**Kick-off: 8 inch FPV quadcopter**

Our customer flies supplies and inspection gear to masts, huts and pipelines. It needs a piloted quadcopter with 8 inch propellers, flown through goggles from a live nose camera. It takes 2,000 a year, and its own crews repair them between flights.

**Flying**
- Payload is 2 kg, and take-off mass is 4.2 kg at most, pack included. The bare aircraft may weigh 800 g.
- Full thrust must be at least twice the greatest take-off weight.
- The pilot needs 100 degrees of view across, free of propellers. The camera must tilt by hand from level to 40 degrees up.
- Some flights add an action camera.
- It flies in dry weather, from grass and gravel.

**What it must fit**
- The crews' six-cell packs: 22.2 V, 8,000 mAh, XT60 plug. Packs and loads vary in shape and change between flights.
- A vehicle bay of 550 x 550 mm, 200 mm high, ready to fly but without pack or load.
- Spares in stock: boards with 4 mm holes on a 30.5 mm square, 19 mm cameras with M2 side holes, motors with M3 threads on 16 or 19 mm circles, propellers for 5 mm shafts, and SMA antennas.
- The customer's licences: 915 MHz control, and 5.8 GHz video at up to 3 W.

**Repair**
- After a crash, a crew must replace the structure under any one rotor in 20 minutes, with hex keys and no soldering iron.

**Cost and making**
- Works cost should stay under 350 euros without the pack.
- The maker is a small drone workshop. It stocks no carbon-fibre sheet, and it cannot fill stiff plastic mouldings thinner than 1 mm.

---

**1. What 4.2 kg asks of a rotor**

A hover takes 4.2 x 9.81 / 4 = 10.3 N from each rotor, and the thrust target takes 20.6 N. I size the structure for 30 N, the thrust of one rotor at 22.2 V with no output limit. With a design mass of 775 g, the pack and load press on the deck with (4.2 - 0.775) x 9.81 = 34 N in a hover, and with about 75 N at full thrust.

**2. Keeping the discs off the pack and out of the picture**

A square X with motors 215 mm apart would be only 418 mm wide. But its left and right discs would nearly meet over the body, at the height of the top plate. They would also leave the pilot only about 70° of clear view.

I spread the motors to 295 mm in front and 268 mm behind, with 215 mm from front to rear. The discs then pass each other with 12 mm to spare and clear the top plate by 6 mm at its front ears. With the camera tilted 40° up, about 112° stays clear in plan.

Pack and load go on top. Slung below, they would need tall legs. On the top plate they would lie at the height of the blades, and at its rear anything wider than about 65 mm would reach them. So a 2 mm load deck stands on 20 mm spacers over the top plate, and two hook-and-loop straps go round its waist. At full thrust, 75 N over the 75 mm between its screws gives 75 x 75 / 8 / (48 x 2² / 6) = 22 MPa.

Standing on its screw heads, the aircraft would hold the motor screws just 0.65 mm above flat ground, and gravel is coarser than that. A 20 mm rubber foot under each arm tip makes it 17 mm. At full load the arms give 10.3 x 140³ / (3 x 7,000 x 252) = 5 mm, and the body still clears the ground by 11 mm.

**3. An arm that comes out alone**

A one-piece frame has fewer screws, but one broken arm would scrap it and mean stripping the aircraft. I clamp four separate arms between a 2 mm bottom plate and a 2.5 mm middle plate. Each arm forks round a board screw and has two M3 screws of its own. One shape serves all four corners, turned over on two, so crews carry one spare.

Plates and arms are routed phenolic laminate. It is cheap, needs no mould and insulates under the boards. Aluminium would insulate nothing and weigh about twice as much at the same thickness.

The arm is 6 mm thick. At its most stressed section, 14 mm wide and 93 mm from the motor, 30 N gives 30 x 93 / (14 x 6² / 6) = 33 MPa. A 4 mm arm would see 75 MPa and bend 3.4 times as far.

**4. Turning an 8 inch propeller without gears**

A 1,050 rpm/V motor gives 60 / (2π x 1,050) = 0.0091 N m per ampere. That is 0.22 N m at 24 A steady and 0.33 N m at 36 A peak. I estimate that the propeller needs 0.14 N m in a full-load hover and 0.32 N m at 23 N, so no reducer is needed. Full throttle would draw 45 A, so the flight controller limits the output.

- Thrust runs from the shaft through its end washer into the lower bearing, and from there to a shoulder in the base.
- A wave spring preloads both bearings with 15 N.
- If a landing pushes the rotor down, a step on the shaft stops it after 0.3 mm. The bell then still clears the winding by 0.7 mm.
- Base and bell are 7075 aluminium, and the flux ring is mild steel.
- The shaft is titanium grade 2. Four of them save about 11 g against steel.
- The end screw is reached through the arm, so a rotor lifts off for new bearings.

**5. Blades thick enough to mould**

The propellers are polycarbonate, in two hands so that their torques cancel. Moulding suits 8,000 a year and the cost aim. The 1 mm limit sets edges of 1.15 mm and a spine of at least 1.5 mm. Thinner edges would drag less, and I accept that loss.

**6. Soft mounts for camera and antennas**

Printed mounts need no mould, but 6,000 a year would tie up printers. Moulded TPU serves the cost aim better. The sleeves are bored 5.85 mm, grip the 6 mm standoffs and are trapped between the decks.

- Washers under two shoulder screws squeeze the camera's cheeks by 0.35 mm, and this friction holds the tilt.
- A hollow in the top plate lets the lens swing up.
- The tail mount carries the SMA socket, raked 50°, and clips the 915 MHz T antenna in.

**7. Current, boards and leads**

- The 50 x 56 mm speed controller and the 38 mm square flight controller sit on silicone grommets, on the 30.5 mm pattern.
- Two 12 AWG leads bring the pack's current. One tie holds them and the 1,000 µF capacitor, and keeps the pull off the solder pads.
- Three 18 AWG leads run along the top of each arm under one hook-and-loop strap.
- The 3 W video transmitter has its own fan and sits in the rear bay. The receiver lies ahead of it.
- Signal plugs have 3, 4, 6 and 12 ways, so none fits another's socket.

**Making**

- Arms and four plates: phenolic laminate, routed.
- Battery pad: 2 mm EPDM, die cut.
- Standoffs: 6061 aluminium, turned and anodised.
- Motor bases and bells: 7075 aluminium, turned, milled and anodised.
- Flux rings: mild steel, turned and coated.
- Shafts: titanium grade 2, turned and ground.
- Nose and tail mounts: TPU, moulded. The SMA hole is drilled.
- Propellers: polycarbonate, moulded.
- Two control boards: FR4, etched and reflowed.
- Bought: stators, magnets, bearings, springs, camera, transmitter, receiver, antennas, connectors, feet, straps, spacers and fasteners.

**Assembly**

1. Press eight nuts into the middle plate. Add arms, bottom plate, screws, standoffs and feet.
2. Build and balance each motor aside, then screw it to its arm.
3. Lower the speed controller onto its screws, solder the leads and strap them to the arms.
4. Add the flight controller, then tie down the capacitor and battery leads.
5. Fit transmitter and receiver, then the camera between its mounts, then the tail mount with its antenna parts.
6. Close the top plate and screw the load deck over it. Stick on the pad, close the load straps and screw on the video antenna.
7. Check motor directions and failsafe before the propellers go on.

To change an arm, open its strap, take out four motor screws and two root screws, and ease the board screw. The arm slides out from under its leads, which stay soldered. Its foot moves to the new arm with one screw.

**Check against the brief**

- **Payload and take-off mass:** met on mass with packs up to 1.4 kg. Even at the full 800 g, 4.2 - 0.8 - 2 leaves 1.4 kg for the pack. The crews' heaviest pack has yet to be weighed. Flight at full load is to be tested.
- **Bare mass, 800 g:** to be weighed. The pieces add up to about 740 g and the leads to an estimated 35 g, which makes the design mass of 775 g. That leaves 800 - 775 = 25 g for the components on the two control boards and the action camera's mount, whose masses are still unknown.
- **Thrust, twice the weight:** to be tested. The estimate is 4 x 23 / 41.2 = 2.2.
- **View, 100°:** to be tested. About 112° is clear of the propellers, but the lens angle of the bought camera is still to be confirmed.
- **Tilt, 0 to 40°:** met in range, as the camera turns from -35° to 97°. The hand force is to be tested.
- **Action camera:** missed. The nose of the top plate has the holes, but the model has no mount. Its form has to be worked out for the camera that is flown, clear of the discs, the pack and the pilot's view, and within the mass that is left.
- **Vehicle bay:** met, at 498 x 463 x 191 mm with feet and antennas, in a bay of 550 x 550 x 200 mm.
- **Packs and loads:** missed with the straps as drawn. Round a 240 mm wide load a strap needs 2 x 240 = 480 mm plus twice the load's height, and these are 450 mm long, so longer ones must be chosen for the largest load. The plug fits, and at rest a pack or load of any width lies 80 - 70 = 10 mm above the shaft ends. At full thrust the arm tips rise 23 x 120³ / (3 x 7,000 x 252) = 7.5 mm. A load up to 240 mm wide ends short of the shafts and nuts, and has 80 - 61 - 7.5 = 11.5 mm left for the bending of blades and deck, which must be measured at full thrust. Over the shaft ends only 10 - 7.5 = 2.5 mm is left, and the deck's sag can take most of it, so no wider load may fly until that gap has been tested. A loose load could fall, so the hold of the two straps is to be tested at full thrust and in a hard landing. A load that covers the discs costs thrust, and a limp one needs a box, or it could sag into the blades.
- **Spares and radio bands:** met. The stack takes 4 mm board holes on 30.5 mm, the mounts a 19 mm camera with M2 holes, and the arm's slots M3 motor screws on 16 to 19 mm circles. The shafts are 5 mm and the antenna socket is SMA. Control is at 915 MHz, video at 5.8 GHz and 3 W at most.
- **Dry weather, grass and gravel:** to be tested. Bearings have shields only, and the boards are open. The feet hold the motor screws' heads 17 mm above flat ground, and the bay still leaves 200 - 191 = 9 mm.
- **Repair in 20 minutes:** to be timed. It needs hex keys only, and no soldering. Tape and liquid thread lock would ask for a knife, fresh tape and a bottle as well. So the leads lie under reusable straps, and the four motor screws, two root screws, board screw and foot screw of each arm have nylon locking patches, which hold at once and can be used again.
- **Cost:** not costed. Parts and labour must be priced against the 350 euros before release. Laminate sheet, one arm shape and moulded mounts and propellers serve it.

Weak spots that stay open:

- **Limp arms.** At 7 GPa an arm tip rises about 10.3 x 120³ / (3 x 7,000 x 252) = 3.4 mm in a full-load hover. Vibration and control tuning must be tested. The bottom plate has holes for braces, which aren't in the model yet and must be added if the arms prove too limp.
- **Short flights at full load.** A hover draws an estimated 37 A, which empties 8 Ah in 13 minutes. The customer has to say whether that covers its routes.
- **The XT60.** It bears 60 A steady. All four motors at rated torque draw about 70 A, and full thrust an estimated 130 A, so both are for short climbs only. The flight controller is set to cut the pack's current back to 60 A after a burst. The safe length of that burst has to be tested, and holds up release.
- **Cooling.** The speed controller needs moving air, so no high-power runs on the bench. Its temperature in a full-load hover is still to be measured.
- **No fuse.** The plug is the isolator, and a short stays live until it is pulled. I still have to ask the customer whether it wants a fuse at the pack.

design.py (build123d, millimetres) builds the pieces and their assembly, and ends with product, the parts list, where each made piece names the folder of its shop programs. Its other words: bodies: what moves as one, the first standing still; joins: how the copies of a body hold; joints: a tree, each at 0 in the pose drawn; holds_by: the pair that keeps a setting, or hand, or load; flexible: thin and springy; stops: copies that meet at the end of a range; cables: drawn only; order: each copy with the way it comes from, and how far; show: about six seconds of the product at work; in_place: wound, tied or threaded where it sits; carries: the load of its use; yearly: how many are made in a year; spec: the ratings, loads, sizes and flows of such a product; drives: what moves each axis; tools: tool points with their payload; balances: it walks, flies, swims or balances. Part 1 of 2:

FILE: design.py
"""8 inch long-range FPV quadcopter. The nose points to -y; the aircraft's left is +x."""

import math

from build123d import *


# ---- Frame: three plates, four arms, eight standoffs
BUTTON_HEAD = 1.65  # ISO 7380 M3
FOOT_H = 20  # the aircraft stands on four feet under its arms
BOTTOM_T, ARM_T, MIDDLE_T, TOP_T, PAD_T = 2, 6, 2.5, 2.5, 2
LOAD_DECK_T, SPACER_H = 2, 20  # the spacers lift pack and load clear of the propellers
BODY_H = 25  # clear height between the decks
Z_BOTTOM = FOOT_H - BOTTOM_T
Z_ARM = Z_BOTTOM + BOTTOM_T
Z_MIDDLE = Z_ARM + ARM_T
Z_DECK = Z_MIDDLE + MIDDLE_T
Z_TOP = Z_DECK + BODY_H
Z_ROOF = Z_TOP + TOP_T
Z_PAD = Z_ROOF + SPACER_H + LOAD_DECK_T
M3_HOLE, M2_HOLE, PRESS_NUT_HOLE, PRESS_NUT_H = 3.2, 2.2, 4.2, 1.5
WINDOW_R = 1.1  # corners of the routed windows
STACK_Y, STACK_PITCH, SMALL_PITCH = -10, 30.5, 20  # standard 30.5 and 20 mm board patterns
ARM_L = 156  # from the stack screw to the motor's axis
FRONT_SWEEP, REAR_SWEEP = -32, 40.5
ARM_POST, ARM_NUT = (26.5, 8), (13, -6)  # the two screws in an arm's root, along and across
NOSE_POST, TAIL_POST = (22, -135), (19.3, 99)
POST_D, POST_WAIST_D, POST_END, POST_TAPER, POST_TAP = 6, 5, 4, 1.5, 7
TAP_ROOM, LEAD_IN = 2, 0.3  # drilled past a blind thread; chamfer of seats and spigots
BRACE_HOLE = (34.3, -8)  # for the optional arm braces
BIG_SLOT, SMALL_SLOT = [(6.3, -50.5), (18, -39.5), (18, -30.5), (6.3, -41.5)], [(4.3, 16.5), (13.3, 25), (13.3, 34), (4.3, 25.5)]
BIG_SLOT_PITCH, SMALL_SLOT_PITCH, SLOT_R = 23.3, 22.3, 1.5
PAD_EDGE = [(16, -52), (27, -52), (27, -43), (21.5, -37), (21.5, 12), (24.5, 17), (24.5, 28), (17.5, 40), (17.5, 60), (12.5, 61.5)]
PAD_OUTLINE, PAD_R, PAD_SMALL_ROWS = [(0, -68), *PAD_EDGE, (0, 52), *[(-x, y) for x, y in PAD_EDGE[::-1]]], 2.5, 2
WRAP_FROM, WRAP_L, WRAP_T, SHRINK_T = 40, 20, 1.2, 0.3  # hook-and-loop straps, and the wall of the lead sleeves
LOAD_STRAP_Y, WAIST_HALF_W, PAD_HALF_W = (-22, 1), 24, 21.5  # two straps lie round the waist of the load deck
FOOT_AT, FOOT_D, FOOT_TAP = ARM_L + 20, 12, 7
TAPER_X, TAPER_HALF_W = (36, 63), (9.3, 7)  # the straight taper of an arm, which takes the strap

# ---- Motor 2812, 1050 rpm/V; heights count from the top of the arm
MOTOR_PCD, MOTOR_PCD_SMALL = 19, 16  # standard M3 motor patterns
BASE_D, BASE_T, SCALLOP_D, SCALLOP_AT = 26, 4, 10, 13.5
STATOR_D, STATOR_H, STATOR_BORE, STATOR_Z, SLOTS = 28, 12, 13.5, 7.2, 12
STATOR_SEAT_D, END_TURNS, BOND_GAP = 15.4, 2, 0.04
TUBE_D, TUBE_TOP = STATOR_BORE - BOND_GAP, STATOR_Z + STATOR_H
BEARING_BORE, BEARING_D, BEARING_W, BALL_CIRCLE, BALL_D = 5, 11, 5, 8, 1.6  # 685 ZZ
BEARING_SEAT_D, BEARING_STOP_D = BEARING_D - 0.012, 9.8  # N7 seats on either side of a shoulder
LOW_BEARING_Z, HIGH_BEARING_Z = 1.5, TUBE_TOP - BEARING_W
AIR_GAP, POLES, MAGNET_H, MAGNET_ARC = 0.2, 14, 12.5, 18
BELL_D, RING_Z, RING_TOP = 34, 6.7, 22
RING_BORE, RING_SEAT_D = 31.4, 32.4  # 1.3 of iron behind the magnets carries their flux at 1.75 T; the wider seat takes the bell
LIP_Z, LIP_BORE, BELL_UNDER = STATOR_Z + MAGNET_H, 29.2, 22.2
TOOTH_H, TOOTH_D, NOTCH_ARC = 2, RING_BORE - 0.1, MAGNET_ARC + 0.4  # the bell's teeth stand between the magnets and space them
WINDOW_D, WINDOW_Z, RIM_INSIDE_D = 30.4, 22, 30.6
RIM_TOP, RIM_CHAMFER, PROP_SEAT_Z, PROP_SEAT_D, PROP_SEAT_STEP = 23.7, 0.6, 26.5, 12, 0.7
SPOKE_PAIRS, SPOKE_W, SPOKE_GAP = 5, 1, 4.2
SHAFT_PRESS, RING_PRESS = 0.03, 0.06  # interference of the shaft in the bell, and of the flux ring on it
SHAFT_D, SHAFT_FOOT, SHAFT_TOP, COLLAR_D = 5, LOW_BEARING_Z, 44, 7.4  # standard 5 mm propeller shaft, M5
JOURNAL_D = BEARING_BORE - 0.01  # g6: with its end screw out, the rotor lifts off the bearings
THREAD_Z, THREAD_PITCH, THREAD_CHAMFER, SHAFT_BORE, SHAFT_BORE_DEPTH, END_TAP = 32, 0.8, 0.5, 2, 6, 6.5
WASHER_T, SPRING_BORE, SPRING_FREE, SPRING_FITTED = 0.5, 5.8, 2.8, 1.7  # the wave spring gives 15 N, and 11 to 19 N over the tolerances of the stack
COLLAR_Z = TUBE_TOP + SPRING_FITTED
SHAFT_STOP_D, END_FLOAT = SPRING_BORE - 0.1, 0.3  # a step inside the spring lands on the upper inner ring when the rotor is pushed down, and keeps the bell off the winding
SHAFT_STOP_Z = TUBE_TOP + END_FLOAT

# ---- Propeller 8 x 4, three blades
PROP_PITCH, BLADES = 101.6, 3
HUB_D, HUB_H, HUB_BORE = 15, 8.5, 5.1  # bore for the standard 5 mm shaft
CORE_HOLE_D, CORE_HOLE_AT, CORE_HOLE_DEPTH = 2, 5, 5.5  # one between each two blades
BLADE_Z, CAMBER, ROOT_FILLET = 3.95, 0.035, 1.5
EDGE_T, EDGE_ROUND = 1.15, 0.7  # the edges are round and keep the wall of 1 mm that polycarbonate needs to fill, and the spine keeps 1.5 out to the tip
# share of the chord, share of the thickness that is added to the edges'
AEROFOIL = [(0.003, 0.05), (0.012, 0.17), (0.04, 0.44), (0.12, 0.8), (0.3, 1), (0.5, 0.88), (0.7, 0.58), (0.86, 0.28), (0.93, 0.14), (0.965, 0.07), (0.988, 0.02), (0.997, 0)]
# radius, leading edge, trailing edge, thickness, share of an oval in the section, share of the full pitch
BLADE = [(4, 4.3, -4.3, 4.8, 1, 0.05), (8, 5.7, -5.7, 4.4, 0.85, 0.13), (13, 7.9, -8, 3.6, 0.5, 0.26), (20, 9.8, -9.8, 2.7, 0.15, 0.41), (30, 10.3, -10.2, 2.2, 0, 0.64),
         (42, 10.3, -9.8, 1.85, 0, 0.88), (55, 9.8, -8.7, 1.65, 0, 1), (68, 8.7, -7.1, 1.55, 0, 1), (80, 7.3, -5.5, 1.5, 0, 1), (91, 5.6, -3.9, 1.5, 0, 1),
         (98, 4, -3, 1.5, 0, 1), (101.5, 1.5, -2.8, 1.5, 0, 1)]
BLADE_ANGLES = (88, 91, 22.5, 39)  # front left, front right, rear right, rear left

# ---- Board stack
BOARD_T, BOARD_HOLE, GROMMET_D, GROMMET_FLANGE = 1.6, 4, 6, 2.6
GROMMET_H = BOARD_T + 2 * GROMMET_FLANGE
Z_GROMMET = Z_DECK + PRESS_NUT_H
Z_ESC = Z_GROMMET + GROMMET_FLANGE
Z_FC = Z_ESC + GROMMET_H
ESC_W, ESC_FRONT, ESC_REAR, FC_W, BOARD_R = 50, -26, 30, 38, 3
PHASE_PAD_X, PHASE_PAD_PITCH, PHASE_HOLE, BATTERY_PAD, BATTERY_HOLE = 22.5, 5.8, 2, (7.6, 26), 4
CAP_D, CAP_L, CAP_Y, CAP_PITCH, CAP_LEAD_Y, CAP_HOLE = 12.5, 20, 31, 5, 28.3, 1
SH_DEPTH, SH_H, SH_PLUG_OUT, SH_INSET = 4.25, 2.9, 2, 0.8  # JST SH, 1 mm pitch
HARNESS_WAYS, CAMERA_WAYS, VTX_WAYS, RX_WAYS = 12, 3, 6, 4  # no plug fits another's socket
HARNESS_X, CAMERA_SOCKET_X, VTX_SOCKET_X, RX_SOCKET_X = -3.5, 8, 4.6, -5.4
ESC_SOCKET_Y, FC_SOCKET_Y = ESC_FRONT + SH_INSET, FC_W / 2 - SH_INSET

# ---- Camera, radio and video link
CAMERA_W, CAMERA_Y, CAMERA_BACK, CAMERA_BOARD_T = 19, -119.5, 4, 1.2  # standard 19 mm micro camera
CAMERA_Z, CAMERA_PLUG, MENU_X, CAMERA_TAP = Z_DECK + BODY_H / 2, (5.4, 7.5), 0.7, 5
TILT_DOWN, TILT_UP = -35, 97  # the camera turns in its soft cheeks until it meets the deck; it is flown at 0 to 40
PIVOT_D, PIVOT_L, PIVOT_THREAD = 3, 3, 3.8  # the shoulder of a camera screw seats tight on the camera, and sets the squeeze of the cheek
CHEEK_SQUEEZE, WASHER_SEAT_D = 0.35, 7.4  # under that screw's washer
WASHER_X = CAMERA_W / 2 + PIVOT_L - WASHER_T
SLEEVE_D, CHEEK_T, CHEEK_H, CHEEK_REAR, CHEEK_CHAMFER = 10.4, 3, 21, CAMERA_Y + 6, 6
SLEEVE_BORE, CLIP_GRIP = POST_D - 0.15, 0.3  # the polyurethane grips the standoffs, lightly enough for a hand to push it on, and the T antenna
VTX_W, VTX_L, VTX_H, VTX_Y, VTX_CASE_H, VTX_PLUG_X, FAN_W, MMCX_X, MMCX_Z = 41, 25, 13.5, 68, 7, 14.5, 20, -16, 4.5
RX_AT, RX_W, RX_T, UFL_AT, UFL_H = (-12.8, 45.5), 12, 2.4, (-3.5, -0.5), 1.3
SMA_AT, RAKE = (132, Z_DECK + 20.35), 50
SMA_D, SMA_PITCH, SMA_HOLE, SMA_TIP, SMA_TAIL = 6.35, 25.4 / 36, 6.5, 7, 12  # standard SMA bulkhead socket, 1/4-36
SMA_FLATS, SMA_HEX_H, SMA_NUT_H, KEY_RIB, KEY_PLAY = 8, 1.6, 1.8, 1.8, 0.1  # its hexagon lies between two ribs under the panel
HOOP_HALF_W, HOOP_FRONT, HOOP_REAR, HOOP_CORNER_R, HOOP_SHOULDER_R, HOOP_EDGE_R = 19, 115.5, 139.5, 10, 10, 1.2
HOOP_DRAFT = 3  # the mould's halves shut on each other in the hoop's walls
BAR_UNDER, POCKET_REAR, POCKET_R = 12, 126.5, 4
HOOP_WALL, PANEL_T = 3, 2.5  # the hoop is hollow from below
TIE_BAR_X, TIE_BAR_T, TIE_BAR_H, TIE_BAR_TOP = 15.8, 3.6, 14, 24  # from each sleeve up to the hoop
DIPOLE_Y, DIPOLE_Z, DIPOLE_D, DIPOLE_SPAN = 131.5, Z_DECK + 4.85, 4.6, 176
AERIAL_L, AERIAL_HEAD_D, AERIAL_HEAD_H, AERIAL_NUT_Z = 178, 19, 14, 2.7
XT60_AT, XT60_RAKE, XT60_PITCH, SHEATH_H, LOBE_H = (135.5, Z_DECK + 55.85), 45, 7.2, 10.5, 1.2  # standard XT60
PHASE_WIRE, BATTERY_WIRE, CAP_WIRE, SIGNAL_WIRE = 2.2, 4.5, 1.6, 0.8  # 18, 12, 22 and 28 AWG
TWISTS, TWIST_R, COAX_BEND = 5, 0.5, 11  # of the camera's lead, and of the video lead
LEAD_Z, LEAD_SLEEVE_FROM, LEAD_SLEEVE_L = PHASE_WIRE / 2 + SHRINK_T + 0.05, 125, 10
TIE_Y, TIE_W, TIE_T = 35, 2.5, 0.8  # one tie holds the capacitor, and the battery leads against its sides
CAP_Z, BATTERY_LEAD_Z = Z_DECK + CAP_D / 2, Z_ESC + BOARD_T + BATTERY_WIRE / 2
BATTERY_LEAD_X = math.sqrt((CAP_D + BATTERY_WIRE) ** 2 / 4 - (BATTERY_LEAD_Z - CAP_Z) ** 2)
TIE_X = BATTERY_LEAD_X + BATTERY_WIRE / 2

DRAFT = 0.6  # of the moulded pieces
SLOPE = math.tan(math.radians(DRAFT))

UP = (Align.CENTER, Align.CENTER, Align.MIN)
DOWN = (Align.CENTER, Align.CENTER, Align.MAX)


def on_arm(front, along, across):
    """A point of a left arm in the frame's plan; across counts away from the other left arm."""
    sweep, side = (math.radians(FRONT_SWEEP), -1) if front else (math.radians(REAR_SWEEP), 1)
    return (STACK_PITCH / 2 + along * math.cos(sweep) - side * across * math.sin(sweep),
            STACK_Y + side * STACK_PITCH / 2 + along * math.sin(sweep) + side * across * math.cos(sweep))


def both(*points):
    """Points and their mirror images across the centre line."""
    return [(side * x, y) for x, y in points for side in (1, -1)]


def square(pitch, y=0):
    return both((pitch / 2, y - pitch / 2), (pitch / 2, y + pitch / 2))


FRONT_POST, REAR_POST = on_arm(True, *ARM_POST), on_arm(False, *ARM_POST)
FRONT_NUT, REAR_NUT = on_arm(True, *ARM_NUT), on_arm(False, *ARM_NUT)
ARM_POSTS, END_POSTS, ARM_NUTS = both(FRONT_POST, REAR_POST), both(NOSE_POST, TAIL_POST), both(FRONT_NUT, REAR_NUT)
STACK = square(STACK_PITCH, STACK_Y)
CORNERS = [("front left", 1, True), ("front right", -1, True), ("rear right", -1, False), ("rear left", 1, False)]
MOTORS = [(side * on_arm(front, ARM_L, 0)[0], on_arm(front, ARM_L, 0)[1]) for _, side, front in CORNERS]
TAIL_PLANE = Plane((0, *SMA_AT), x_dir=(1, 0, 0), z_dir=(0, math.cos(math.radians(RAKE)), math.sin(math.radians(RAKE))))
SMA_PANEL = Plane(TAIL_PLANE.origin - (0, 0, Z_DECK), TAIL_PLANE.x_dir, TAIL_PLANE.z_dir)  # the same plane in the tail mount
XT60_PLANE = Plane((0, *XT60_AT), x_dir=(1, 0, 0), z_dir=(0, math.cos(math.radians(XT60_RAKE)), math.sin(math.radians(XT60_RAKE))))


def belt(circles):
    """The face inside a belt that runs anticlockwise round circles (x, y, r); a negative r is a hollow in the outline."""
    runs = []
    for (x0, y0, r0), (x1, y1, r1) in zip(circles, circles[1:] + circles[:1]):
        heading = math.atan2(y1 - y0, x1 - x0) - math.asin((r1 - r0) / math.hypot(x1 - x0, y1 - y0))
        way, out = Vector(math.cos(heading), math.sin(heading)), Vector(math.sin(heading), -math.cos(heading))
        runs.append((Vector(x0, y0) + out * r0, Vector(x1, y1) + out * r1, way))
    edges = []
    for (start, end, way), (following, _, _) in zip(runs, runs[1:] + runs[:1]):
        edges += [Edge.make_line(start, end), Edge.make_tangent_arc(end, way, following)]
    return Face(Wire(edges))


def symmetric(half):
    """A belt from the circles of its left half, listed from nose to tail."""
    return belt(half + [(-x, y, r) for x, y, r in reversed(half) if x])


def rounded(corners, radius=WINDOW_R):
    """A polygon with rounded corners; a corner (x, y, r) has a radius of its own."""
    if sum(a[0] * b[1] - a[1] * b[0] for a, b in zip(corners, corners[1:] + corners[:1])) < 0:
        corners = corners[::-1]
    points, circles = [Vector(*corner[:2]) for corner in corners], []
    for k, corner in enumerate(corners):
        before, after = (points[k] - points[k - 1]).normalized(), (points[(k + 1) % len(points)] - points[k]).normalized()
        r = math.copysign(corner[2] if len(corner) > 2 else radius, before.cross(after).Z)
        centre = points[k] + Vector(0, 0, r).cross(before + after) / (1 + before.dot(after))
        circles.append((centre.X, centre.Y, r))
    return belt(circles)


def window_pair(corners):
    return [rounded([(side * x, y) for x, y in corners]) for side in (1, -1)]


def chevrons(small_rows):
    """The corners of the slanted slots in the top plate and the battery pad."""
    return [[(side * x, y + row * pitch) for x, y in slot] for slot, pitch, rows in ((BIG_SLOT, BIG_SLOT_PITCH, 3), (SMALL_SLOT, SMALL_SLOT_PITCH, small_rows))
            for row in range(rows) for side in (1, -1)]


def holes(diameter, points):
    return [Face(Wire.make_circle(diameter / 2, Plane((x, y, 0)))) for x, y in points]


def section(points):
    """A half section (radius, z) to revolve about z."""
    return Face(Wire.make_polygon([(r, 0, z) for r, z in points]))


# ---- Frame


def taper_half_width(x):
    return TAPER_HALF_W[0] + (TAPER_HALF_W[1] - TAPER_HALF_W[0]) * (x - TAPER_X[0]) / (TAPER_X[1] - TAPER_X[0])


def make_arm():
    """Along +x from the stack screw. The same arm serves all four corners, turned over on two."""
    root = [(20, -11, 6), (10, -11, 6), (-3, -6, 2), (-3, 6, 2), (16, 13, 6), (28, 13, 4)]  # between the plates
    beam = [(x, taper_half_width(x), 8) for x in TAPER_X] + [(92, 6, 60), (132, 5.7, 22)]
    pad = [(ARM_L - 9, 13.8, 6), (ARM_L, 11.6, 8), (ARM_L + 9, 13.6, 5), (ARM_L + 27, 3, 3.5)]
    with BuildPart() as arm:
        with BuildSketch():
            add(rounded(root + beam + pad + [(x, -y, r) for x, y, r in reversed(beam + pad)]))
            with Locations((-4, 0)):
                SlotCenterToCenter(8, M3_HOLE, mode=Mode.SUBTRACT)  # the arm slides off the stack screw
            add(holes(M3_HOLE, [ARM_POST, ARM_NUT]) + holes(8, [(ARM_L, 0)]), mode=Mode.SUBTRACT)
            with Locations((ARM_L, 0)):
                with PolarLocations((MOTOR_PCD + MOTOR_PCD_SMALL) / 4, 4, 45):
                    SlotCenterToCenter((MOTOR_PCD - MOTOR_PCD_SMALL) / 2, M3_HOLE, mode=Mode.SUBTRACT)
            add(holes(M3_HOLE, [(FOOT_AT, 0)]), mode=Mode.SUBTRACT)
        extrude(amount=ARM_T)
    return arm.part


def make_bottom_plate():
    with BuildPart() as plate:
        with BuildSketch():
            # but for the two brace ears it lies under the middle plate
            add(symmetric([(0, -88, -44), (*FRONT_POST, 5), (*FRONT_NUT, 5), (36.5, -17.8, -4), (*BRACE_HOLE, 5), (36.5, 1.6, -4), (*REAR_NUT, 5), (*REAR_POST, 5), (0, 66, -40)]))
            add(holes(M3_HOLE, ARM_POSTS + ARM_NUTS + STACK) + holes(PRESS_NUT_HOLE, both(BRACE_HOLE)), mode=Mode.SUBTRACT)
            add([rounded([(0, y - h), (w, y), (0, y + h), (-w, y)], 2) for y, w, h in ((STACK_Y, 15, 12), (STACK_Y - 22, 8, 7), (STACK_Y + 23, 8, 7))], mode=Mode.SUBTRACT)
        extrude(amount=BOTTOM_T)
    return plate.part


def make_middle_plate():
    with BuildPart() as plate:
        with BuildSketch():
            add(symmetric([(0, -139, 6), (11.8, -141, -5), (*NOSE_POST, 5.2), (23, -125, -4), (23, -107, -4), (17.5, -100, 4.5), (23, -93, -4), (27, -61, -8), (*FRONT_POST, 5),
                           (*FRONT_NUT, 5), (31, -16, -5), (31, -3, -5), (*REAR_NUT, 5), (*REAR_POST, 5), (29, 44.5, -10), (23, 77, -4), (17.5, 84, 4.2), (22, 90.5, -3),
                           (*TAIL_POST, 5.2), (8.8, 98, -5)]))
            add(holes(M3_HOLE, ARM_POSTS + END_POSTS + both((STACK_PITCH / 2, -72))) + holes(PRESS_NUT_HOLE, ARM_NUTS + STACK), mode=Mode.SUBTRACT)
            add(holes(M2_HOLE, both((17.5, -100)) + square(SMALL_PITCH, -85)), mode=Mode.SUBTRACT)
            add(rounded([(0, -141.5), (5.8, -130), (0, -121), (-5.8, -130)]), mode=Mode.SUBTRACT)
            with Locations((0, -85)):
                RectangleRounded(20, 16, 7.5, mode=Mode.SUBTRACT)
            with Locations((0, -61)):
                RectangleRounded(16, 8, 2.5, mode=Mode.SUBTRACT)
            # patterns and vents of the stack and the transmitter bay, and the slots of the cable tie
            add(holes(M2_HOLE, square(SMALL_PITCH, STACK_Y) + square(SMALL_PITCH, VTX_Y)) + holes(M3_HOLE, square(STACK_PITCH, VTX_Y)), mode=Mode.SUBTRACT)
            add(holes(16, [(0, STACK_Y), (0, VTX_Y)]) + holes(12, [(0, -40)]), mode=Mode.SUBTRACT)
            with Locations(*both((TIE_X + 1, TIE_Y))):
                SlotOverall(7, M2_HOLE, rotation=90, mode=Mode.SUBTRACT)
        extrude(amount=MIDDLE_T)
    return plate.part


def make_top_plate():
    ears = [(31.5, -115), (36.5, -83)]  # for an action camera's mount
    strap_stops = [c for y in (-25, 6) for c in ((26, y - 4.5, -2), (25, y, 2), (26, y + 4.5, -2))]
    with BuildPart() as plate:
        with BuildSketch():
            add(symmetric([(0, -116, -20), (21, -119, -3), (*NOSE_POST, 5.2), (*ears[0], 6.3), (34.5, -99.5, -8.2), (*ears[1], 6.3), (27, -72.5, -3.5), (25.5, -54, -2),
                           (*FRONT_POST, 5.5), (28, -36, -4), *strap_stops, (28, 18.5, -4), (*REAR_POST, 5.3), (29.5, 44.5, -10), (25.5, 77, -6), (18.5, 89, 6),
                           (*TAIL_POST, 5.2), (0, TAIL_POST[1], -13.9)]))
            add(holes(M3_HOLE, ARM_POSTS + END_POSTS) + holes(5.5, both(*ears) + [(0, -87.5)]), mode=Mode.SUBTRACT)
            add(window_pair([(13.5, -83), (20, -92), (13, -95), (8, -92), (8.5, -87)]), mode=Mode.SUBTRACT)
            add(window_pair([(11.5, -77.5), (18.5, -75.5), (18.5, -53), (11.5, -60)]), mode=Mode.SUBTRACT)
            add(rounded([(-5.5, -80), (5.5, -80), (5.5, -65.5), (0, -70), (-5.5, -65.5)]), mode=Mode.SUBTRACT)
            add([rounded(slot, SLOT_R) for slot in chevrons(3)], mode=Mode.SUBTRACT)
        extrude(amount=TOP_T)
    return plate.part


def make_load_deck():
    """Its waist, between the two pairs of spacers, takes the load straps."""
    with BuildPart() as deck:
        with BuildSketch():
            add(symmetric([(0, -64, 6), (*FRONT_POST, 5.5), (WAIST_HALF_W + 4, -36, -4), (WAIST_HALF_W + 4, 18.5, -4), (*REAR_POST, 5.3), (13, 57, 7.5)]))
            add(holes(M3_HOLE, ARM_POSTS), mode=Mode.SUBTRACT)
        extrude(amount=LOAD_DECK_T)
    return deck.part


def make_deck_spacer():
    return tube(M3_HOLE, POST_D, SPACER_H)


def make_load_strap():
    """Drawn closed round the empty deck and its pad, as one layer; its origin is on the deck's underside."""
    with BuildPart() as strap:
        with BuildSketch(Plane.XZ):
            for wall, mode in ((WRAP_T, Mode.ADD), (0, Mode.SUBTRACT)):
                add(symmetric([(WAIST_HALF_W, 0.1, 0.1 + wall), (WAIST_HALF_W, LOAD_DECK_T, 0.1 + wall), (PAD_HALF_W, LOAD_DECK_T + PAD_T - 0.1, 0.1 + wall)]), mode=mode)
        extrude(amount=WRAP_L / 2, both=True)
    return strap.part


def make_foot():
    """Hangs under the arm's tip. The steel insert that bears its thread is not drawn"""
    with BuildPart() as foot:
        Cylinder(FOOT_D / 2, FOOT_H, align=DOWN)
        Cylinder(1.5, FOOT_TAP, align=DOWN, mode=Mode.SUBTRACT)  # M3
    return foot.part


def make_battery_pad():
    """Self-adhesive rubber. Its fine diamond grain comes with the sheet and is not drawn"""
    with BuildPart() as pad:
        with BuildSketch():
            add(rounded(PAD_OUTLINE, PAD_R))
            add([rounded(slot, SLOT_R) for slot in chevrons(PAD_SMALL_ROWS)], mode=Mode.SUBTRACT)
        extrude(amount=PAD_T)
    return pad.part


def make_standoff():
    end, waist = POST_D / 2, POST_WAIST_D / 2
    lower = [(0, 0), (end - LEAD_IN, 0), (end, LEAD_IN), (end, POST_END), (waist, POST_END + POST_TAPER)]
    with BuildPart() as post:
        revolve(section(lower + [(r, BODY_H - z) for r, z in lower[::-1]]), Axis.Z)
        with Locations(Plane.XY, Plane((0, 0, BODY_H), z_dir=(0, 0, -1))):
            Cylinder(1.5, POST_TAP, align=UP, mode=Mode.SUBTRACT)  # M3
            Cylinder(1.25, POST_TAP + TAP_ROOM, align=UP, mode=Mode.SUBTRACT)
    return post.part


def sleeve():
    """Goes over a standoff. It is as high as that, +0.15/0, so that the frame screws clamp it between the decks."""
    return Solid.make_cone(SLEEVE_D / 2, SLEEVE_D / 2 - BODY_H * SLOPE, BODY_H)


def sleeve_bore():
    """Straight, with a lead-in at its foot"""
    bore = SLEEVE_BORE / 2
    return Solid.revolve(section([(0, 0), (bore + 0.5, 0), (bore, 0.5), (bore, BODY_H), (0, BODY_H)]), 360, Axis.Z)


def pivot_hole(reach):
    """Through the left cheek, for the shoulder of the camera screw, with a flat seat for its washer."""
    seat = WASHER_X + CHEEK_SQUEEZE
    profile = [(0, CAMERA_W / 2 - 0.5), (M3_HOLE / 2, CAMERA_W / 2 - 0.5), (M3_HOLE / 2, seat), (WASHER_SEAT_D / 2, seat), (WASHER_SEAT_D / 2, reach), (0, reach)]
    return Pos(0, CAMERA_Y, CAMERA_Z - Z_DECK) * Rot(0, 90, 0) * Solid.revolve(section(profile), 360, Axis.Z)


def make_nose_mount_left():
    """A sleeve on the nose standoff, with a plain soft cheek that carries the camera and grips it at any tilt."""
    (x, y), pivot = NOSE_POST, CAMERA_Z - Z_DECK
    inside, outside = CAMERA_W / 2 - pivot * SLOPE, CAMERA_W / 2 + CHEEK_T + pivot * SLOPE
    with BuildPart() as mount:
        extrude(rounded([(inside, CHEEK_REAR), (inside, y + 6), (x - 2, y - 2), (x, y + 1), (outside, y + 8.5), (outside, CHEEK_REAR)], 0.6), amount=CHEEK_H, taper=DRAFT)
        split(bisect_by=Plane((0, CHEEK_REAR, CHEEK_H - CHEEK_CHAMFER), z_dir=(0, -1, -1)))
        add(pivot_hole(x), mode=Mode.SUBTRACT)
        with Locations((x, y)):
            add(sleeve())
        fillet(mount.edges(Select.NEW).filter_by(lambda edge: edge.center().Z > 1), 1)
        with Locations((x, y)):
            add(sleeve_bore(), mode=Mode.SUBTRACT)
    return mount.part


def make_nose_mount_right():
    with BuildPart() as mount:
        add(make_nose_mount_left())
        mirror(about=Plane.YZ, mode=Mode.REPLACE)
    return mount.part


def hoop_prism(inset, rear, radius):
    """A plan that is square in front and round behind, drawn up with the hoop's draft; it stands in from the hoop's front and sides by the inset."""
    with BuildPart() as prism:
        with BuildSketch() as plan:
            with Locations((0, rear)):
                Rectangle(2 * (HOOP_HALF_W - inset), rear - HOOP_FRONT - inset, align=(Align.CENTER, Align.MAX))
            fillet(plan.vertices().group_by(Axis.Y)[-1], radius)
        extrude(amount=BODY_H, taper=HOOP_DRAFT)
    return prism.part


def hoop_arch(half, under, radius):
    """A round-shouldered vault along the raked panel, so far under its face."""
    crown = Plane(SMA_PANEL.offset(-under).origin, (1, 0, 0), -SMA_PANEL.y_dir)
    with BuildPart() as arch:
        with BuildSketch(crown):
            RectangleRounded(2 * half, 3 * BODY_H, radius, align=(Align.CENTER, Align.MAX))
        extrude(amount=2 * BODY_H, both=True)
    return arch.part


def hoop_outside():
    with BuildPart() as hoop:
        add(hoop_prism(0, HOOP_REAR, HOOP_CORNER_R))
        add(hoop_arch(HOOP_HALF_W + 0.5, 0, HOOP_SHOULDER_R), mode=Mode.INTERSECT)
        fillet(hoop.edges().filter_by(lambda edge: edge.bounding_box().min.Z > 1), HOOP_EDGE_R)
    return hoop.part


def hoop_room():
    """What is hollow in the hoop: the vault under the panel, the pocket that opens upward behind the bar, the way for the leads under the bar, and a clip for the T antenna in each side."""
    inside, seat = HOOP_HALF_W - HOOP_WALL, (DIPOLE_D - CLIP_GRIP) / 2
    lip, under_bar = seat - 0.3, inside - 1
    with BuildPart() as room:
        add(hoop_prism(HOOP_WALL, HOOP_REAR - HOOP_WALL, HOOP_CORNER_R - HOOP_WALL))
        add(hoop_arch(inside + 0.5, PANEL_T, HOOP_SHOULDER_R - HOOP_WALL), mode=Mode.INTERSECT)
        with Locations(SMA_PANEL.offset(-PANEL_T)), Locations(*both(((SMA_FLATS + KEY_PLAY + KEY_RIB) / 2, 0))):
            Box(KEY_RIB, BODY_H, KEY_RIB, align=DOWN, mode=Mode.SUBTRACT)
        add(hoop_prism(HOOP_WALL, POCKET_REAR, POCKET_R))
        with BuildSketch():
            with Locations((0, HOOP_FRONT)):
                Rectangle(2 * under_bar, 4 * HOOP_WALL)
        extrude(amount=BAR_UNDER, taper=HOOP_DRAFT)
        with BuildSketch(Plane.YZ):
            with Locations((DIPOLE_Y, DIPOLE_Z - Z_DECK)):
                Circle(seat)
                Polygon((-lip, 0), (-lip, -2), (-lip - 1, Z_DECK - DIPOLE_Z), (lip + 1, Z_DECK - DIPOLE_Z), (lip, -2), (lip, 0), align=None)
        extrude(amount=HOOP_HALF_W + 1, both=True)
    return room.part


def sma_hole(reach):
    return SMA_PANEL.offset(-PANEL_T).location * Solid.make_cylinder(SMA_HOLE / 2, PANEL_T + reach)


def make_tail_mount():
    """Two sleeves and two ties carry a round-shouldered hoop, whose raked crown is the panel of the SMA socket. A plain bar joins its sides in front of one wide pocket."""
    with BuildPart() as tie:
        with BuildSketch():
            with Locations((TIE_BAR_X, TAIL_POST[1])):
                Rectangle(TIE_BAR_T, HOOP_FRONT + HOOP_WALL - TAIL_POST[1], align=(Align.CENTER, Align.MIN))
        extrude(amount=BODY_H, taper=DRAFT)
        split(bisect_by=Plane((0, TAIL_POST[1], TIE_BAR_H), z_dir=(0, TIE_BAR_H - TIE_BAR_TOP, HOOP_FRONT + HOOP_WALL - TAIL_POST[1])), keep=Keep.BOTTOM)
    with BuildPart() as mount:
        add(hoop_outside())
        add([hoop_room(), sma_hole(1)], mode=Mode.SUBTRACT)
        add([tie.part, tie.part.mirror(Plane.YZ)])
        with Locations(*both(TAIL_POST)):
            add(sleeve())
            add(sleeve_bore(), mode=Mode.SUBTRACT)
    return mount.part


# ---- Motor


def make_motor_base():
    """A four-lugged foot and the bearing tube; the leads leave between two lugs."""
    seat, stop, tube, lead = BEARING_SEAT_D / 2, BEARING_STOP_D / 2, TUBE_D / 2, LEAD_IN
    with BuildPart() as base:
        revolve(section([(seat + lead, 0), (BASE_D / 2, 0), (BASE_D / 2, BASE_T - lead), (BASE_D / 2 - lead, BASE_T), (STATOR_SEAT_D / 2, BASE_T), (STATOR_SEAT_D / 2, STATOR_Z),
                         (tube, STATOR_Z), (tube, TUBE_TOP - lead), (tube - lead, TUBE_TOP), (seat + lead, TUBE_TOP), (seat, TUBE_TOP - lead), (seat, HIGH_BEARING_Z),
                         (stop, HIGH_BEARING_Z), (stop, LOW_BEARING_Z + BEARING_W), (seat, LOW_BEARING_Z + BEARING_W), (seat, lead)]), Axis.Z)
        with PolarLocations(SCALLOP_AT, 4):
            Cylinder(SCALLOP_D / 2, BASE_T, align=UP, mode=Mode.SUBTRACT)
        with PolarLocations(MOTOR_PCD / 2, 4, 45):
            Cylinder(1.5, BASE_T, align=UP, mode=Mode.SUBTRACT)  # M3
    return base.part


def make_stator_core():
    """Twelve teeth of 0.2 mm silicon steel sheets, epoxy coated"""
    with BuildPart() as core:
        with BuildSketch(Plane.XY.offset(STATOR_Z)):
            Circle(STATOR_D / 2)
            with PolarLocations(0, SLOTS, 180 / SLOTS):
                Polygon((8.2, -1), (12.9, -2.25), (13.3, -0.7), (15, -0.7), (15, 0.7), (13.3, 0.7), (12.9, 2.25), (8.2, 1), align=None, mode=Mode.SUBTRACT)
            Circle(STATOR_BORE / 2, mode=Mode.SUBTRACT)
        extrude(amount=STATOR_H)
    return core.part


def make_winding():
    """One coil on each tooth, and the ring of crossovers under them"""
    with BuildPart() as coil:
        for radius, width in ((8.4, 4.2), (12.3, 6.1)):
            with BuildSketch(Plane.YZ.offset(radius)):
                with Locations((0, STATOR_Z + STATOR_H / 2)):
                    RectangleRounded(width, STATOR_H + 2 * END_TURNS, 1.6)
        loft()
        with Locations((10, 0, STATOR_Z)):
            Box(8, 2.4, STATOR_H, align=UP, mode=Mode.SUBTRACT)
    with BuildPart() as winding:
        with PolarLocations(0, SLOTS):
            add(coil.part)
        revolve(section([(9, STATOR_Z - END_TURNS - 0.4), (11, STATOR_Z - END_TURNS - 0.4), (11, STATOR_Z - 1), (9, STATOR_Z - 1)]), Axis.Z)
    return winding.part


def bell_windows():
    """The slot between a pair of spokes, and the wedge between two pairs."""
    inner, outer, half = PROP_SEAT_D / 2, WINDOW_D / 2, math.radians(180 / SPOKE_PAIRS)
    slot = rounded([(inner, -SPOKE_GAP / 2), (outer - 0.1, -SPOKE_GAP / 2), (outer - 0.1, SPOKE_GAP / 2), (inner, SPOKE_GAP / 2)])
    apex = (SPOKE_GAP / 2 + SPOKE_W) / math.sin(half)
    wedge = (Face(Wire.make_polygon([(apex, 0), (BELL_D, -(BELL_D - apex) * math.tan(half)), (BELL_D, (BELL_D - apex) * math.tan(half))])) & Face(Wire.make_circle(outer))).face()
    return slot, wedge.fillet_2d(WINDOW_R, wedge.vertices()).rotate(Axis.Z, 180 / SPOKE_PAIRS)


def make_bell():
    bore, spigot, rim, teeth = SHAFT_D / 2, (RING_SEAT_D + RING_PRESS) / 2, BELL_D / 2, LIP_Z - TOOTH_H
    with BuildPart() as notch:
        revolve(section([(STATOR_D / 2, teeth), (rim, teeth), (rim, LIP_Z), (STATOR_D / 2, LIP_Z)]), Axis.Z, NOTCH_ARC)
    with BuildPart() as bell:
        revolve(section([(bore + LEAD_IN, BELL_UNDER), (LIP_BORE / 2, BELL_UNDER), (LIP_BORE / 2, teeth), (TOOTH_D / 2 - LEAD_IN, teeth), (TOOTH_D / 2, teeth + LEAD_IN), (TOOTH_D / 2, LIP_Z),
                         (spigot - LEAD_IN, LIP_Z), (spigot, LIP_Z + LEAD_IN), (spigot, RING_TOP), (rim - LEAD_IN, RING_TOP), (rim, RING_TOP + LEAD_IN),
                         (rim, RIM_TOP - RIM_CHAMFER), (rim - RIM_CHAMFER, RIM_TOP), (RIM_INSIDE_D / 2, RIM_TOP), (PROP_SEAT_D / 2, PROP_SEAT_Z - PROP_SEAT_STEP), (PROP_SEAT_D / 2, PROP_SEAT_Z),
                         (bore, PROP_SEAT_Z), (bore, BELL_UNDER + LEAD_IN)]), Axis.Z)
        with PolarLocations(0, POLES, (MAGNET_ARC - NOTCH_ARC) / 2):
            add(notch.part, mode=Mode.SUBTRACT)
        with BuildSketch(Plane.XY.offset(WINDOW_Z)):
            with PolarLocations(0, SPOKE_PAIRS):
                add(list(bell_windows()))
        extrude(amount=PROP_SEAT_Z - WINDOW_Z, mode=Mode.SUBTRACT)
    return bell.part


def make_flux_ring():
    bore, seat, outside, step = RING_BORE / 2, RING_SEAT_D / 2, BELL_D / 2, LIP_Z - LEAD_IN
    with BuildPart() as ring:
        revolve(section([(bore, RING_Z), (outside, RING_Z), (outside, RING_TOP), (seat + LEAD_IN, RING_TOP), (seat, RING_TOP - LEAD_IN), (seat, step), (bore, step)]), Axis.Z)
    return ring.part


def make_magnet():
    inner, outer = STATOR_D / 2 + AIR_GAP, (RING_BORE - BOND_GAP) / 2
    with BuildPart() as magnet:
        revolve(section([(inner, STATOR_Z), (outer, STATOR_Z), (outer, LIP_Z), (inner, LIP_Z)]), Axis.Z, MAGNET_ARC)
    return magnet.part


def make_shaft():
    journal, stop, seat, thread = JOURNAL_D / 2, SHAFT_STOP_D / 2, (SHAFT_D + SHAFT_PRESS) / 2, SHAFT_D / 2
    with BuildPart() as shaft:
        revolve(section([(0, SHAFT_FOOT), (journal - LEAD_IN, SHAFT_FOOT), (journal, SHAFT_FOOT + LEAD_IN), (journal, SHAFT_STOP_Z), (stop, SHAFT_STOP_Z),
                         (stop, COLLAR_Z), (COLLAR_D / 2, COLLAR_Z), (COLLAR_D / 2, BELL_UNDER),
                         (seat, BELL_UNDER), (seat, PROP_SEAT_Z - LEAD_IN), (thread, PROP_SEAT_Z), (thread, SHAFT_TOP - THREAD_CHAMFER), (thread - THREAD_CHAMFER, SHAFT_TOP), (0, SHAFT_TOP)]), Axis.Z)
        with Locations((0, 0, SHAFT_TOP)):
            Cylinder(SHAFT_BORE / 2, SHAFT_BORE_DEPTH, align=DOWN, mode=Mode.SUBTRACT)
        with Locations((0, 0, SHAFT_FOOT)):
            Cylinder(1.5, END_TAP, align=UP, mode=Mode.SUBTRACT)  # M3 for the end screw
            Cylinder(1.25, END_TAP + TAP_ROOM, align=UP, mode=Mode.SUBTRACT)
    return shaft.part


def tube(bore, outside, height):
    with BuildPart() as part:
        Cylinder(outside / 2, height, align=UP)
        Cylinder(bore / 2, height, align=UP, mode=Mode.SUBTRACT)
    return part.part


def make_bearing_inner():
    with BuildPart() as ring:
        add(tube(BEARING_BORE, 6.9, BEARING_W))
        with Locations((0, 0, BEARING_W / 2)):
            Torus(BALL_CIRCLE / 2, BALL_D / 2 + 0.02, mode=Mode.SUBTRACT)
    return ring.part


def make_bearing_outer():
    """With its shields, and its balls as one ring"""
    with BuildPart() as ring:
        Cylinder(BEARING_D / 2, BEARING_W, align=UP)
        Cylinder(7 / 2, BEARING_W, align=UP, mode=Mode.SUBTRACT)
        with Locations((0, 0, 0), (0, 0, BEARING_W)):
            Cylinder(9.6 / 2, 0.6, mode=Mode.SUBTRACT)
        with Locations((0, 0, BEARING_W / 2)):
            Torus(BALL_CIRCLE / 2, BALL_D / 2)
    return ring.part


def make_wave_spring():
    """Between the shaft's collar and the upper inner ring. It preloads both bearings and keeps the end washer on the lower inner ring,
    so that the thrust passes from metal to metal. Drawn as a tube of its fitted length"""
    return tube(SPRING_BORE, COLLAR_D, SPRING_FITTED)


def make_washer():
    return tube(M3_HOLE, 7, WASHER_T)


# ---- Propeller


def camber_line(row, hand, share):
    """A point of a blade's mean line, from 0 at the leading edge to 1 at the trailing edge. hand is 1 for anticlockwise."""
    radius, leading, trailing, *_, pitch = row
    chord = leading - trailing
    drop = chord * pitch * PROP_PITCH / (2 * math.pi * radius)
    return Vector(radius, hand * (leading - share * chord), BLADE_Z + drop * (0.5 - share) + 4 * CAMBER * chord * share * (1 - share))


def blade_section(row, hand):
    """An aerofoil with a round nose and a round trailing edge, which swells to an oval toward the root."""
    _, leading, trailing, thick, oval, _ = row
    edge = lambda s: EDGE_T * math.sqrt(1 - max(1 - min(s, 1 - s) * (leading - trailing) / EDGE_ROUND, 0) ** 2)
    depths = [(1 - oval) * (edge(s) + k * (thick - EDGE_T)) + oval * thick * 2 * math.sqrt(s * (1 - s)) for s, k in AEROFOIL]
    angles = [0, *[math.acos(1 - 2 * s) for s, _ in AEROFOIL], math.pi]
    sides = []
    for up, nose in ((Vector(0, 0, 0.5), 1.05), (Vector(0, 0, -0.5), 0.95)):  # the nose is a little fuller on top
        points = [camber_line(row, hand, 0), *[camber_line(row, hand, s) + up * depth for (s, _), depth in zip(AEROFOIL, depths)], camber_line(row, hand, 1)]
        sides.append(Edge.make_spline(points, tangents=[up * nose * depths[0] / angles[1], up * -depths[-1] / angles[1]], parameters=angles, scale=False))
    return Wire(sides)


def propeller(hand):
    with BuildPart() as prop:
        Cone(HUB_D / 2, HUB_D / 2 - HUB_H * SLOPE, HUB_H, rotation=(0, 0, 180 / BLADES), align=UP)
        with PolarLocations(0, BLADES):
            add(Solid.make_loft([blade_section(row, hand) for row in BLADE]))
        fillet(prop.edges(Select.NEW), ROOT_FILLET)
        with PolarLocations(CORE_HOLE_AT, BLADES, 180 / BLADES):
            Cone(CORE_HOLE_D / 2, CORE_HOLE_D / 2 - 0.1, CORE_HOLE_DEPTH, align=UP, mode=Mode.SUBTRACT)
        Cylinder(HUB_BORE / 2, HUB_H, align=UP, mode=Mode.SUBTRACT)
    return prop.part


def make_propeller_ccw():
    return propeller(1)


def make_propeller_cw():
    return propeller(-1)


# ---- Fasteners


def hexagon(across_flats, z):
    return Face(Wire.make_polygon([(across_flats / math.sqrt(3) * math.cos(k * math.pi / 3), across_flats / math.sqrt(3) * math.sin(k * math.pi / 3), z) for k in range(6)]))


def screw(d, length, head, key, socket_depth=None):
    """head: its half section from the bearing face up."""
    top = head[-1][1]
    with BuildPart() as part:
        revolve(section([(0, -length), (0.38 * d, -length), (d / 2, 0.12 * d - length), (d / 2, 0), *head, (0, top)]), Axis.Z)
        extrude(hexagon(key, top), amount=-(socket_depth or 0.6 * top), mode=Mode.SUBTRACT)
    return part.part


def button_screw(length):
    return screw(3, length, [(2.85, 0), (2.85, 0.25), (2.6, 0.66), (2, 1.25), (1.25, BUTTON_HEAD)], 2)


def cap_screw(d, length):
    head, key = {2: (1.9, 1.5), 3: (2.75, 2.5)}[d]
    return screw(d, length, [(head, 0), (head, 0.9 * d), (head - 0.08 * d, d)], key)


def make_camera_screw():
    """Its origin is on the shoulder."""
    return screw(2, PIVOT_THREAD, [(PIVOT_D / 2, 0), (PIVOT_D / 2, PIVOT_L), (2.25, PIVOT_L), (2.25, PIVOT_L + 1.8), (2.05, PIVOT_L + 2)], 1.5, socket_depth=1.2)


def make_press_nut():
    with BuildPart() as nut:
        revolve(section([(1.5, -0.9), (PRESS_NUT_HOLE / 2, -0.9), (PRESS_NUT_HOLE / 2, 0), (3.15, 0), (3.15, PRESS_NUT_H), (1.5, PRESS_NUT_H)]), Axis.Z)
    return nut.part


def make_stack_nut():
    with BuildPart() as nut:
        extrude(hexagon(5.5, 0), amount=2.4)
        revolve(section([(0, 2.4), (2.6, 2.4), (2.6, 3.4), (2.2, 4), (0, 4)]), Axis.Z)
        Cylinder(1.5, 4, align=UP, mode=Mode.SUBTRACT)
    return nut.part


def make_propeller_nut():
    """DIN 6926 M5."""
    with BuildPart() as nut:
        extrude(hexagon(8, 0), amount=5)
        revolve(section([(0, 0), (5.9, 0), (5.9, 1), (3.9, 1.9), (3.9, 6.3), (3.2, 7.1), (0, 7.1)]), Axis.Z)
        Cylinder(SHAFT_D / 2, 7.1, align=UP, mode=Mode.SUBTRACT)
    return nut.part


# ---- Electrics


def make_speed_controller():
    with BuildPart() as board:
        with BuildSketch():
            with Locations((0, (ESC_FRONT + ESC_REAR) / 2)):
                RectangleRounded(ESC_W, ESC_REAR - ESC_FRONT, BOARD_R)
            add(holes(BOARD_HOLE, square(STACK_PITCH)) + holes(CAP_HOLE, both((CAP_PITCH / 2, CAP_LEAD_Y))), mode=Mode.SUBTRACT)
            add(holes(PHASE_HOLE, both(*[(PHASE_PAD_X, (k - 2.5) * PHASE_PAD_PITCH) for k in range(6)])) + holes(BATTERY_HOLE, both(BATTERY_PAD)), mode=Mode.SUBTRACT)
        extrude(amount=BOARD_T)
    return board.part


def make_flight_controller():
    with BuildPart() as board:
        with BuildSketch():
            RectangleRounded(FC_W, FC_W, BOARD_R)
            add(holes(BOARD_HOLE, square(STACK_PITCH)), mode=Mode.SUBTRACT)
        extrude(amount=BOARD_T)
    return board.part


def make_grommet():
    neck, rim = BOARD_HOLE / 2, GROMMET_D / 2
    lower = [(1.5, 0), (rim - 0.5, 0), (rim, 0.5), (rim, GROMMET_FLANGE), (neck, GROMMET_FLANGE)]
    with BuildPart() as grommet:
        revolve(section(lower + [(r, GROMMET_H - z) for r, z in lower[::-1]]), Axis.Z)
    return grommet.part


def make_capacitor():
    """Lies along +y. Two limp silicone leads join it to the speed controller, which floats on its grommets."""
    with BuildPart() as capacitor:
        Cylinder(CAP_D / 2, CAP_L, rotation=(-90, 0, 0), align=UP)
        fillet(capacitor.edges().filter_by(GeomType.CIRCLE), 0.8)
    return capacitor.part


def make_cable_tie():
    """Round the capacitor and both battery leads, and through the middle plate; its origin is on the capacitor's axis."""
    low = -CAP_D / 2 - MIDDLE_T
    with BuildPart() as tie:
        with BuildSketch(Plane.XZ):
            for wall, mode in ((TIE_T, Mode.ADD), (0, Mode.SUBTRACT)):
                add(symmetric([(TIE_X - 0.1, low + 0.1, 0.1 + wall), (BATTERY_LEAD_X, BATTERY_LEAD_Z - CAP_Z, BATTERY_WIRE / 2 + wall), (0, 0, CAP_D / 2 + wall)]), mode=mode)
        extrude(amount=TIE_W / 2, both=True)
        with Locations((0, 0, low - TIE_T)):
            Box(4.5, 4.5, 3, align=DOWN)
    return tie.part


def socket(ways):
    """JST SH side-entry socket on z = 0, with its mouth at y = 0 facing -y. The rib in its floor keys the plug."""
    with BuildPart() as part:
        Box(ways + 2, SH_DEPTH, SH_H, align=(Align.CENTER, Align.MIN, Align.MIN))
        add(plug_nose(ways), mode=Mode.SUBTRACT)
    return part.part


def plug_nose(ways, grip=0):
    with BuildPart() as nose:
        with Locations((0, 0, SH_H / 2)):
            Box(ways + 0.6 + grip, 3, 1.8, align=(Align.CENTER, Align.MIN, Align.CENTER))
        with Locations((ways / 2 - 0.5, 0, 0)):
            Box(0.6, 3, 1, align=(Align.CENTER, Align.MIN, Align.MIN), mode=Mode.SUBTRACT)
    return nose.part


def plug(ways):
    with BuildPart() as part:
        with Locations((0, 0, SH_H / 2)):
            Box(ways + 1.8, SH_PLUG_OUT, 2.6, align=(Align.CENTER, Align.MAX, Align.CENTER))
        add(plug_nose(ways, 0.04))
    return part.part


def make_camera():
    """Its origin is on the tilt axis, and it looks along -y."""
    with BuildPart() as camera:
        for y, width in ((CAMERA_BACK, CAMERA_W), (-2.5, CAMERA_W), (-4.5, CAMERA_W - 4)):
            with BuildSketch(Plane.XZ.offset(-y)):
                RectangleRounded(width, width, 1.5)
        loft(ruled=True)
        lens = [(0, 4), (6, 4), (6, 10.5), (7, 11.2), (7, 14.6), (6.6, 15), (4.6, 15), (4.2, 14.3), (0, 14.8)]
        revolve(Face(Wire.make_polygon([(r, -y, 0) for r, y in lens])), Axis.Y)
        with BuildSketch(Plane.XZ.offset(7.5)):  # the focus lock ring
            Circle(7.5)
            with PolarLocations(7.7, 18):
                Circle(0.6, mode=Mode.SUBTRACT)
        extrude(amount=2)
        with Locations(*[Plane((x, -2.5, 0), z_dir=(0, -1, 0)) for x, _ in both((8.2, 0))]):  # the heads of the two case screws
            Cylinder(1, 1.8, align=UP)
            with Locations((0, 0, 1.8)):
                Box(1.3, 0.3, 0.8, mode=Mode.SUBTRACT)
                Box(0.3, 1.3, 0.8, mode=Mode.SUBTRACT)
        with Locations(*[Plane((side * CAMERA_W / 2, 0, 0), z_dir=(-side, 0, 0)) for side in (1, -1)]):
            Cylinder(1, CAMERA_TAP, align=UP, mode=Mode.SUBTRACT)  # M2
    return camera.part


def make_camera_board():
    with BuildPart() as board:
        with BuildSketch(Plane.XZ.offset(-CAMERA_BACK)):
            RectangleRounded(CAMERA_W - 0.4, CAMERA_W - 0.4, 1)
        extrude(amount=-CAMERA_BOARD_T)
        with Locations((-4, CAMERA_BACK + CAMERA_BOARD_T, CAMERA_PLUG[1])):  # its converter's coil
            Box(3.6, 1.4, 3, align=(Align.CENTER, Align.MIN, Align.CENTER))
    return board.part

def make_video_transmitter():
    """A board in a finned case. Its fan draws from above and blows through the fins, out of the open sides of the body"""
    fins = (0, (VTX_L - FAN_W) / 2, VTX_CASE_H)
    with BuildPart() as vtx:
        with BuildSketch(Plane.XY.offset(1.5)):
            RectangleRounded(VTX_W, VTX_L, 2)
        extrude(amount=VTX_CASE_H - 1.5)
        with Locations(fins):
            with GridLocations(0, 3, 1, 7):
                Box(VTX_W - 4, 1, VTX_H - VTX_CASE_H, align=UP)
            Cylinder(FAN_W / 2, VTX_H - VTX_CASE_H, align=UP, mode=Mode.SUBTRACT)
            Cylinder(FAN_W / 5, VTX_H - VTX_CASE_H - 0.5, align=UP)
        with Locations(Pos(fins) * Pos(0, 0, 1)), PolarLocations(0.3 * FAN_W, 9):
            Box(0.33 * FAN_W, 0.5, 4.5, rotation=(0, 0, 20), align=UP)
        with Locations(*square(SMALL_PITCH)):
            Cylinder(2.2, 1.5, align=UP)
            Cylinder(1, 4.5, align=UP, mode=Mode.SUBTRACT)  # M2
        with Locations((MMCX_X, VTX_L / 2, MMCX_Z)):
            Cylinder(1.2, 3, rotation=(90, 0, 0), align=UP, mode=Mode.SUBTRACT)  # standard MMCX socket
    return vtx.part


def make_mmcx_plug():
    """Right-angled: its lead leaves along +x."""
    with BuildPart() as part:
        revolve(section([(0, -3), (0.9, -3), (1.2, -2.7), (1.2, 0), (1.7, 0), (1.7, 1.2), (0, 1.2)]), Axis.Z)
        with Locations((0, 0, 3)):
            Box(3.6, 3.6, 3.6)
            Cylinder(1.3, 6, rotation=(0, 90, 0), align=UP)
    return part.part


def make_receiver():
    """The board in its heat-shrink sleeve, and its standard U.FL socket"""
    with BuildPart() as receiver:
        Box(RX_W, RX_W, RX_T, align=UP)
        fillet(receiver.edges().filter_by(Axis.Y), 0.8)
        with Locations((*UFL_AT, RX_T)):
            Cylinder(1, UFL_H - 0.3, align=UP)
    return receiver.part


def make_ufl_plug():
    """Its lead leaves along +y."""
    with BuildPart() as part:
        Cylinder(1.4, UFL_H, align=UP)
        Box(1.6, 4, UFL_H, align=(Align.CENTER, Align.MIN, Align.MIN))
        Cylinder(1, UFL_H - 0.3, align=UP, mode=Mode.SUBTRACT)
    return part.part


def make_sma_socket():
    """It comes through the panel from below, where two ribs keep its hexagon from turning when the antenna is tightened."""
    with BuildPart() as part:
        revolve(section([(0, -SMA_TAIL), (1.6, -SMA_TAIL), (1.6, -8), (2.4, -8), (2.4, -PANEL_T), (SMA_D / 2, -PANEL_T), (SMA_D / 2, SMA_TIP - 0.4), (SMA_D / 2 - 0.4, SMA_TIP), (0, SMA_TIP)]), Axis.Z)
        extrude(hexagon(SMA_FLATS, -PANEL_T).rotate(Axis.Z, 30), amount=-SMA_HEX_H)
    return part.part


def make_sma_washer():
    """Its teeth are not drawn"""
    return tube(SMA_HOLE, 10, WASHER_T)


def make_sma_nut():
    with BuildPart() as nut:
        extrude(hexagon(SMA_FLATS, 0), amount=SMA_NUT_H)
        Cylinder(SMA_D / 2, SMA_NUT_H, align=UP, mode=Mode.SUBTRACT)
    return nut.part


def make_video_antenna():
    """Its origin is on the face of the SMA panel."""
    head, neck = AERIAL_HEAD_D / 2, AERIAL_L - AERIAL_HEAD_H
    with BuildPart() as antenna:
        revolve(section([(0, 9.5), (3.4, 9.5), (3.4, 15), (2.1, 19), (2.1, neck - 6), (3.2, neck - 5), (3.2, neck), (head, neck), (head, neck + AERIAL_HEAD_H), (0, neck + AERIAL_HEAD_H)]), Axis.Z)
        fillet(antenna.edges().filter_by(GeomType.CIRCLE).filter_by(lambda e: e.radius > head - 0.1), 1.2)
        extrude(hexagon(SMA_FLATS, AERIAL_NUT_Z), amount=9.5 - AERIAL_NUT_Z)
        Cylinder(SMA_D / 2, SMA_TIP, align=UP, mode=Mode.SUBTRACT)
    return antenna.part


def make_t_antenna():
    tip, barrel = DIPOLE_SPAN / 2, DIPOLE_D / 2
    half = [(barrel, HOOP_HALF_W), (1.4, HOOP_HALF_W + 3), (0.9, HOOP_HALF_W + 3), (0.9, tip - 12), (1.7, tip - 12), (1.7, tip), (0, tip)]
    with BuildPart() as antenna:
        revolve(Face(Wire.make_polygon([(-x, r, 0) for r, x in half[::-1]] + [(x, r, 0) for r, x in half])), Axis.X)
        ends = antenna.edges().filter_by(GeomType.CIRCLE).sort_by(Axis.X)
        fillet([ends[0], ends[-1]], 1.4)
    return antenna.part


def xt60_outline(width, depth):
    """The two bevelled corners key the plug."""
    return [(-width / 2, -depth / 2 + 2.5), (-width / 2 + 2.5, -depth / 2), (width / 2, -depth / 2), (width / 2, depth / 2), (-width / 2 + 2.5, depth / 2), (-width / 2, depth / 2 - 2.5)]


def xt60_lobes():
    """The scalloped seam: under each contact the plug's body swells into the sheath."""
    radius = (XT60_PITCH**2 / 4 + LOBE_H**2) / (2 * LOBE_H) - 0.3
    with BuildPart() as lobes:
        with Locations(*[(x, 0, radius - LOBE_H) for x, _ in both((XT60_PITCH / 2, 0))]):
            Cylinder(radius, 10, rotation=(90, 0, 0))
    return lobes.part


def make_xt60_plug():
    with BuildPart() as part:
        extrude(rounded(xt60_outline(17.2, 8.2), 0.6), amount=-LOBE_H - 1)
        add(xt60_lobes(), mode=Mode.INTERSECT)
        for z, width in ((0, 17.2), (3, 16), (16.5, 16)):
            with BuildSketch(Plane.XY.offset(z)):
                add(rounded(xt60_outline(width, 8.2), 0.6))
        loft(ruled=True)
        with Locations(*[(1, y, z) for y in (-4.1, 4.1) for z in (3, 4.8)]):
            Box(10, 0.5, 0.6, mode=Mode.SUBTRACT)
        extrude(rounded(xt60_outline(14.2, 6.4), 0.4).moved(Pos(0, 0, 8.5)), amount=8, mode=Mode.SUBTRACT)
        with Locations(*[(x, 0, 8.5) for x, _ in both((XT60_PITCH / 2, 0))]):
            Cylinder(1.75, 7, align=UP)
    return part.part


def make_xt60_sheath():
    with BuildPart() as sheath:
        for z, width in ((0, 16.4), (-SHEATH_H, 15)):
            with BuildSketch(Plane.XY.offset(z)):
                RectangleRounded(width, 8.4, 1.8)
        loft()
        add(xt60_lobes(), mode=Mode.SUBTRACT)
        with Locations(*[(0, y, -3 - 1.9 * k) for y in (-4.2, 4.2) for k in range(4)]):
            Box(9, 0.8, 0.8, mode=Mode.SUBTRACT)
        with Locations(*both((XT60_PITCH / 2, 0))):
            Cylinder(BATTERY_WIRE / 2 + 0.1, SHEATH_H, align=DOWN, mode=Mode.SUBTRACT)
    return sheath.part
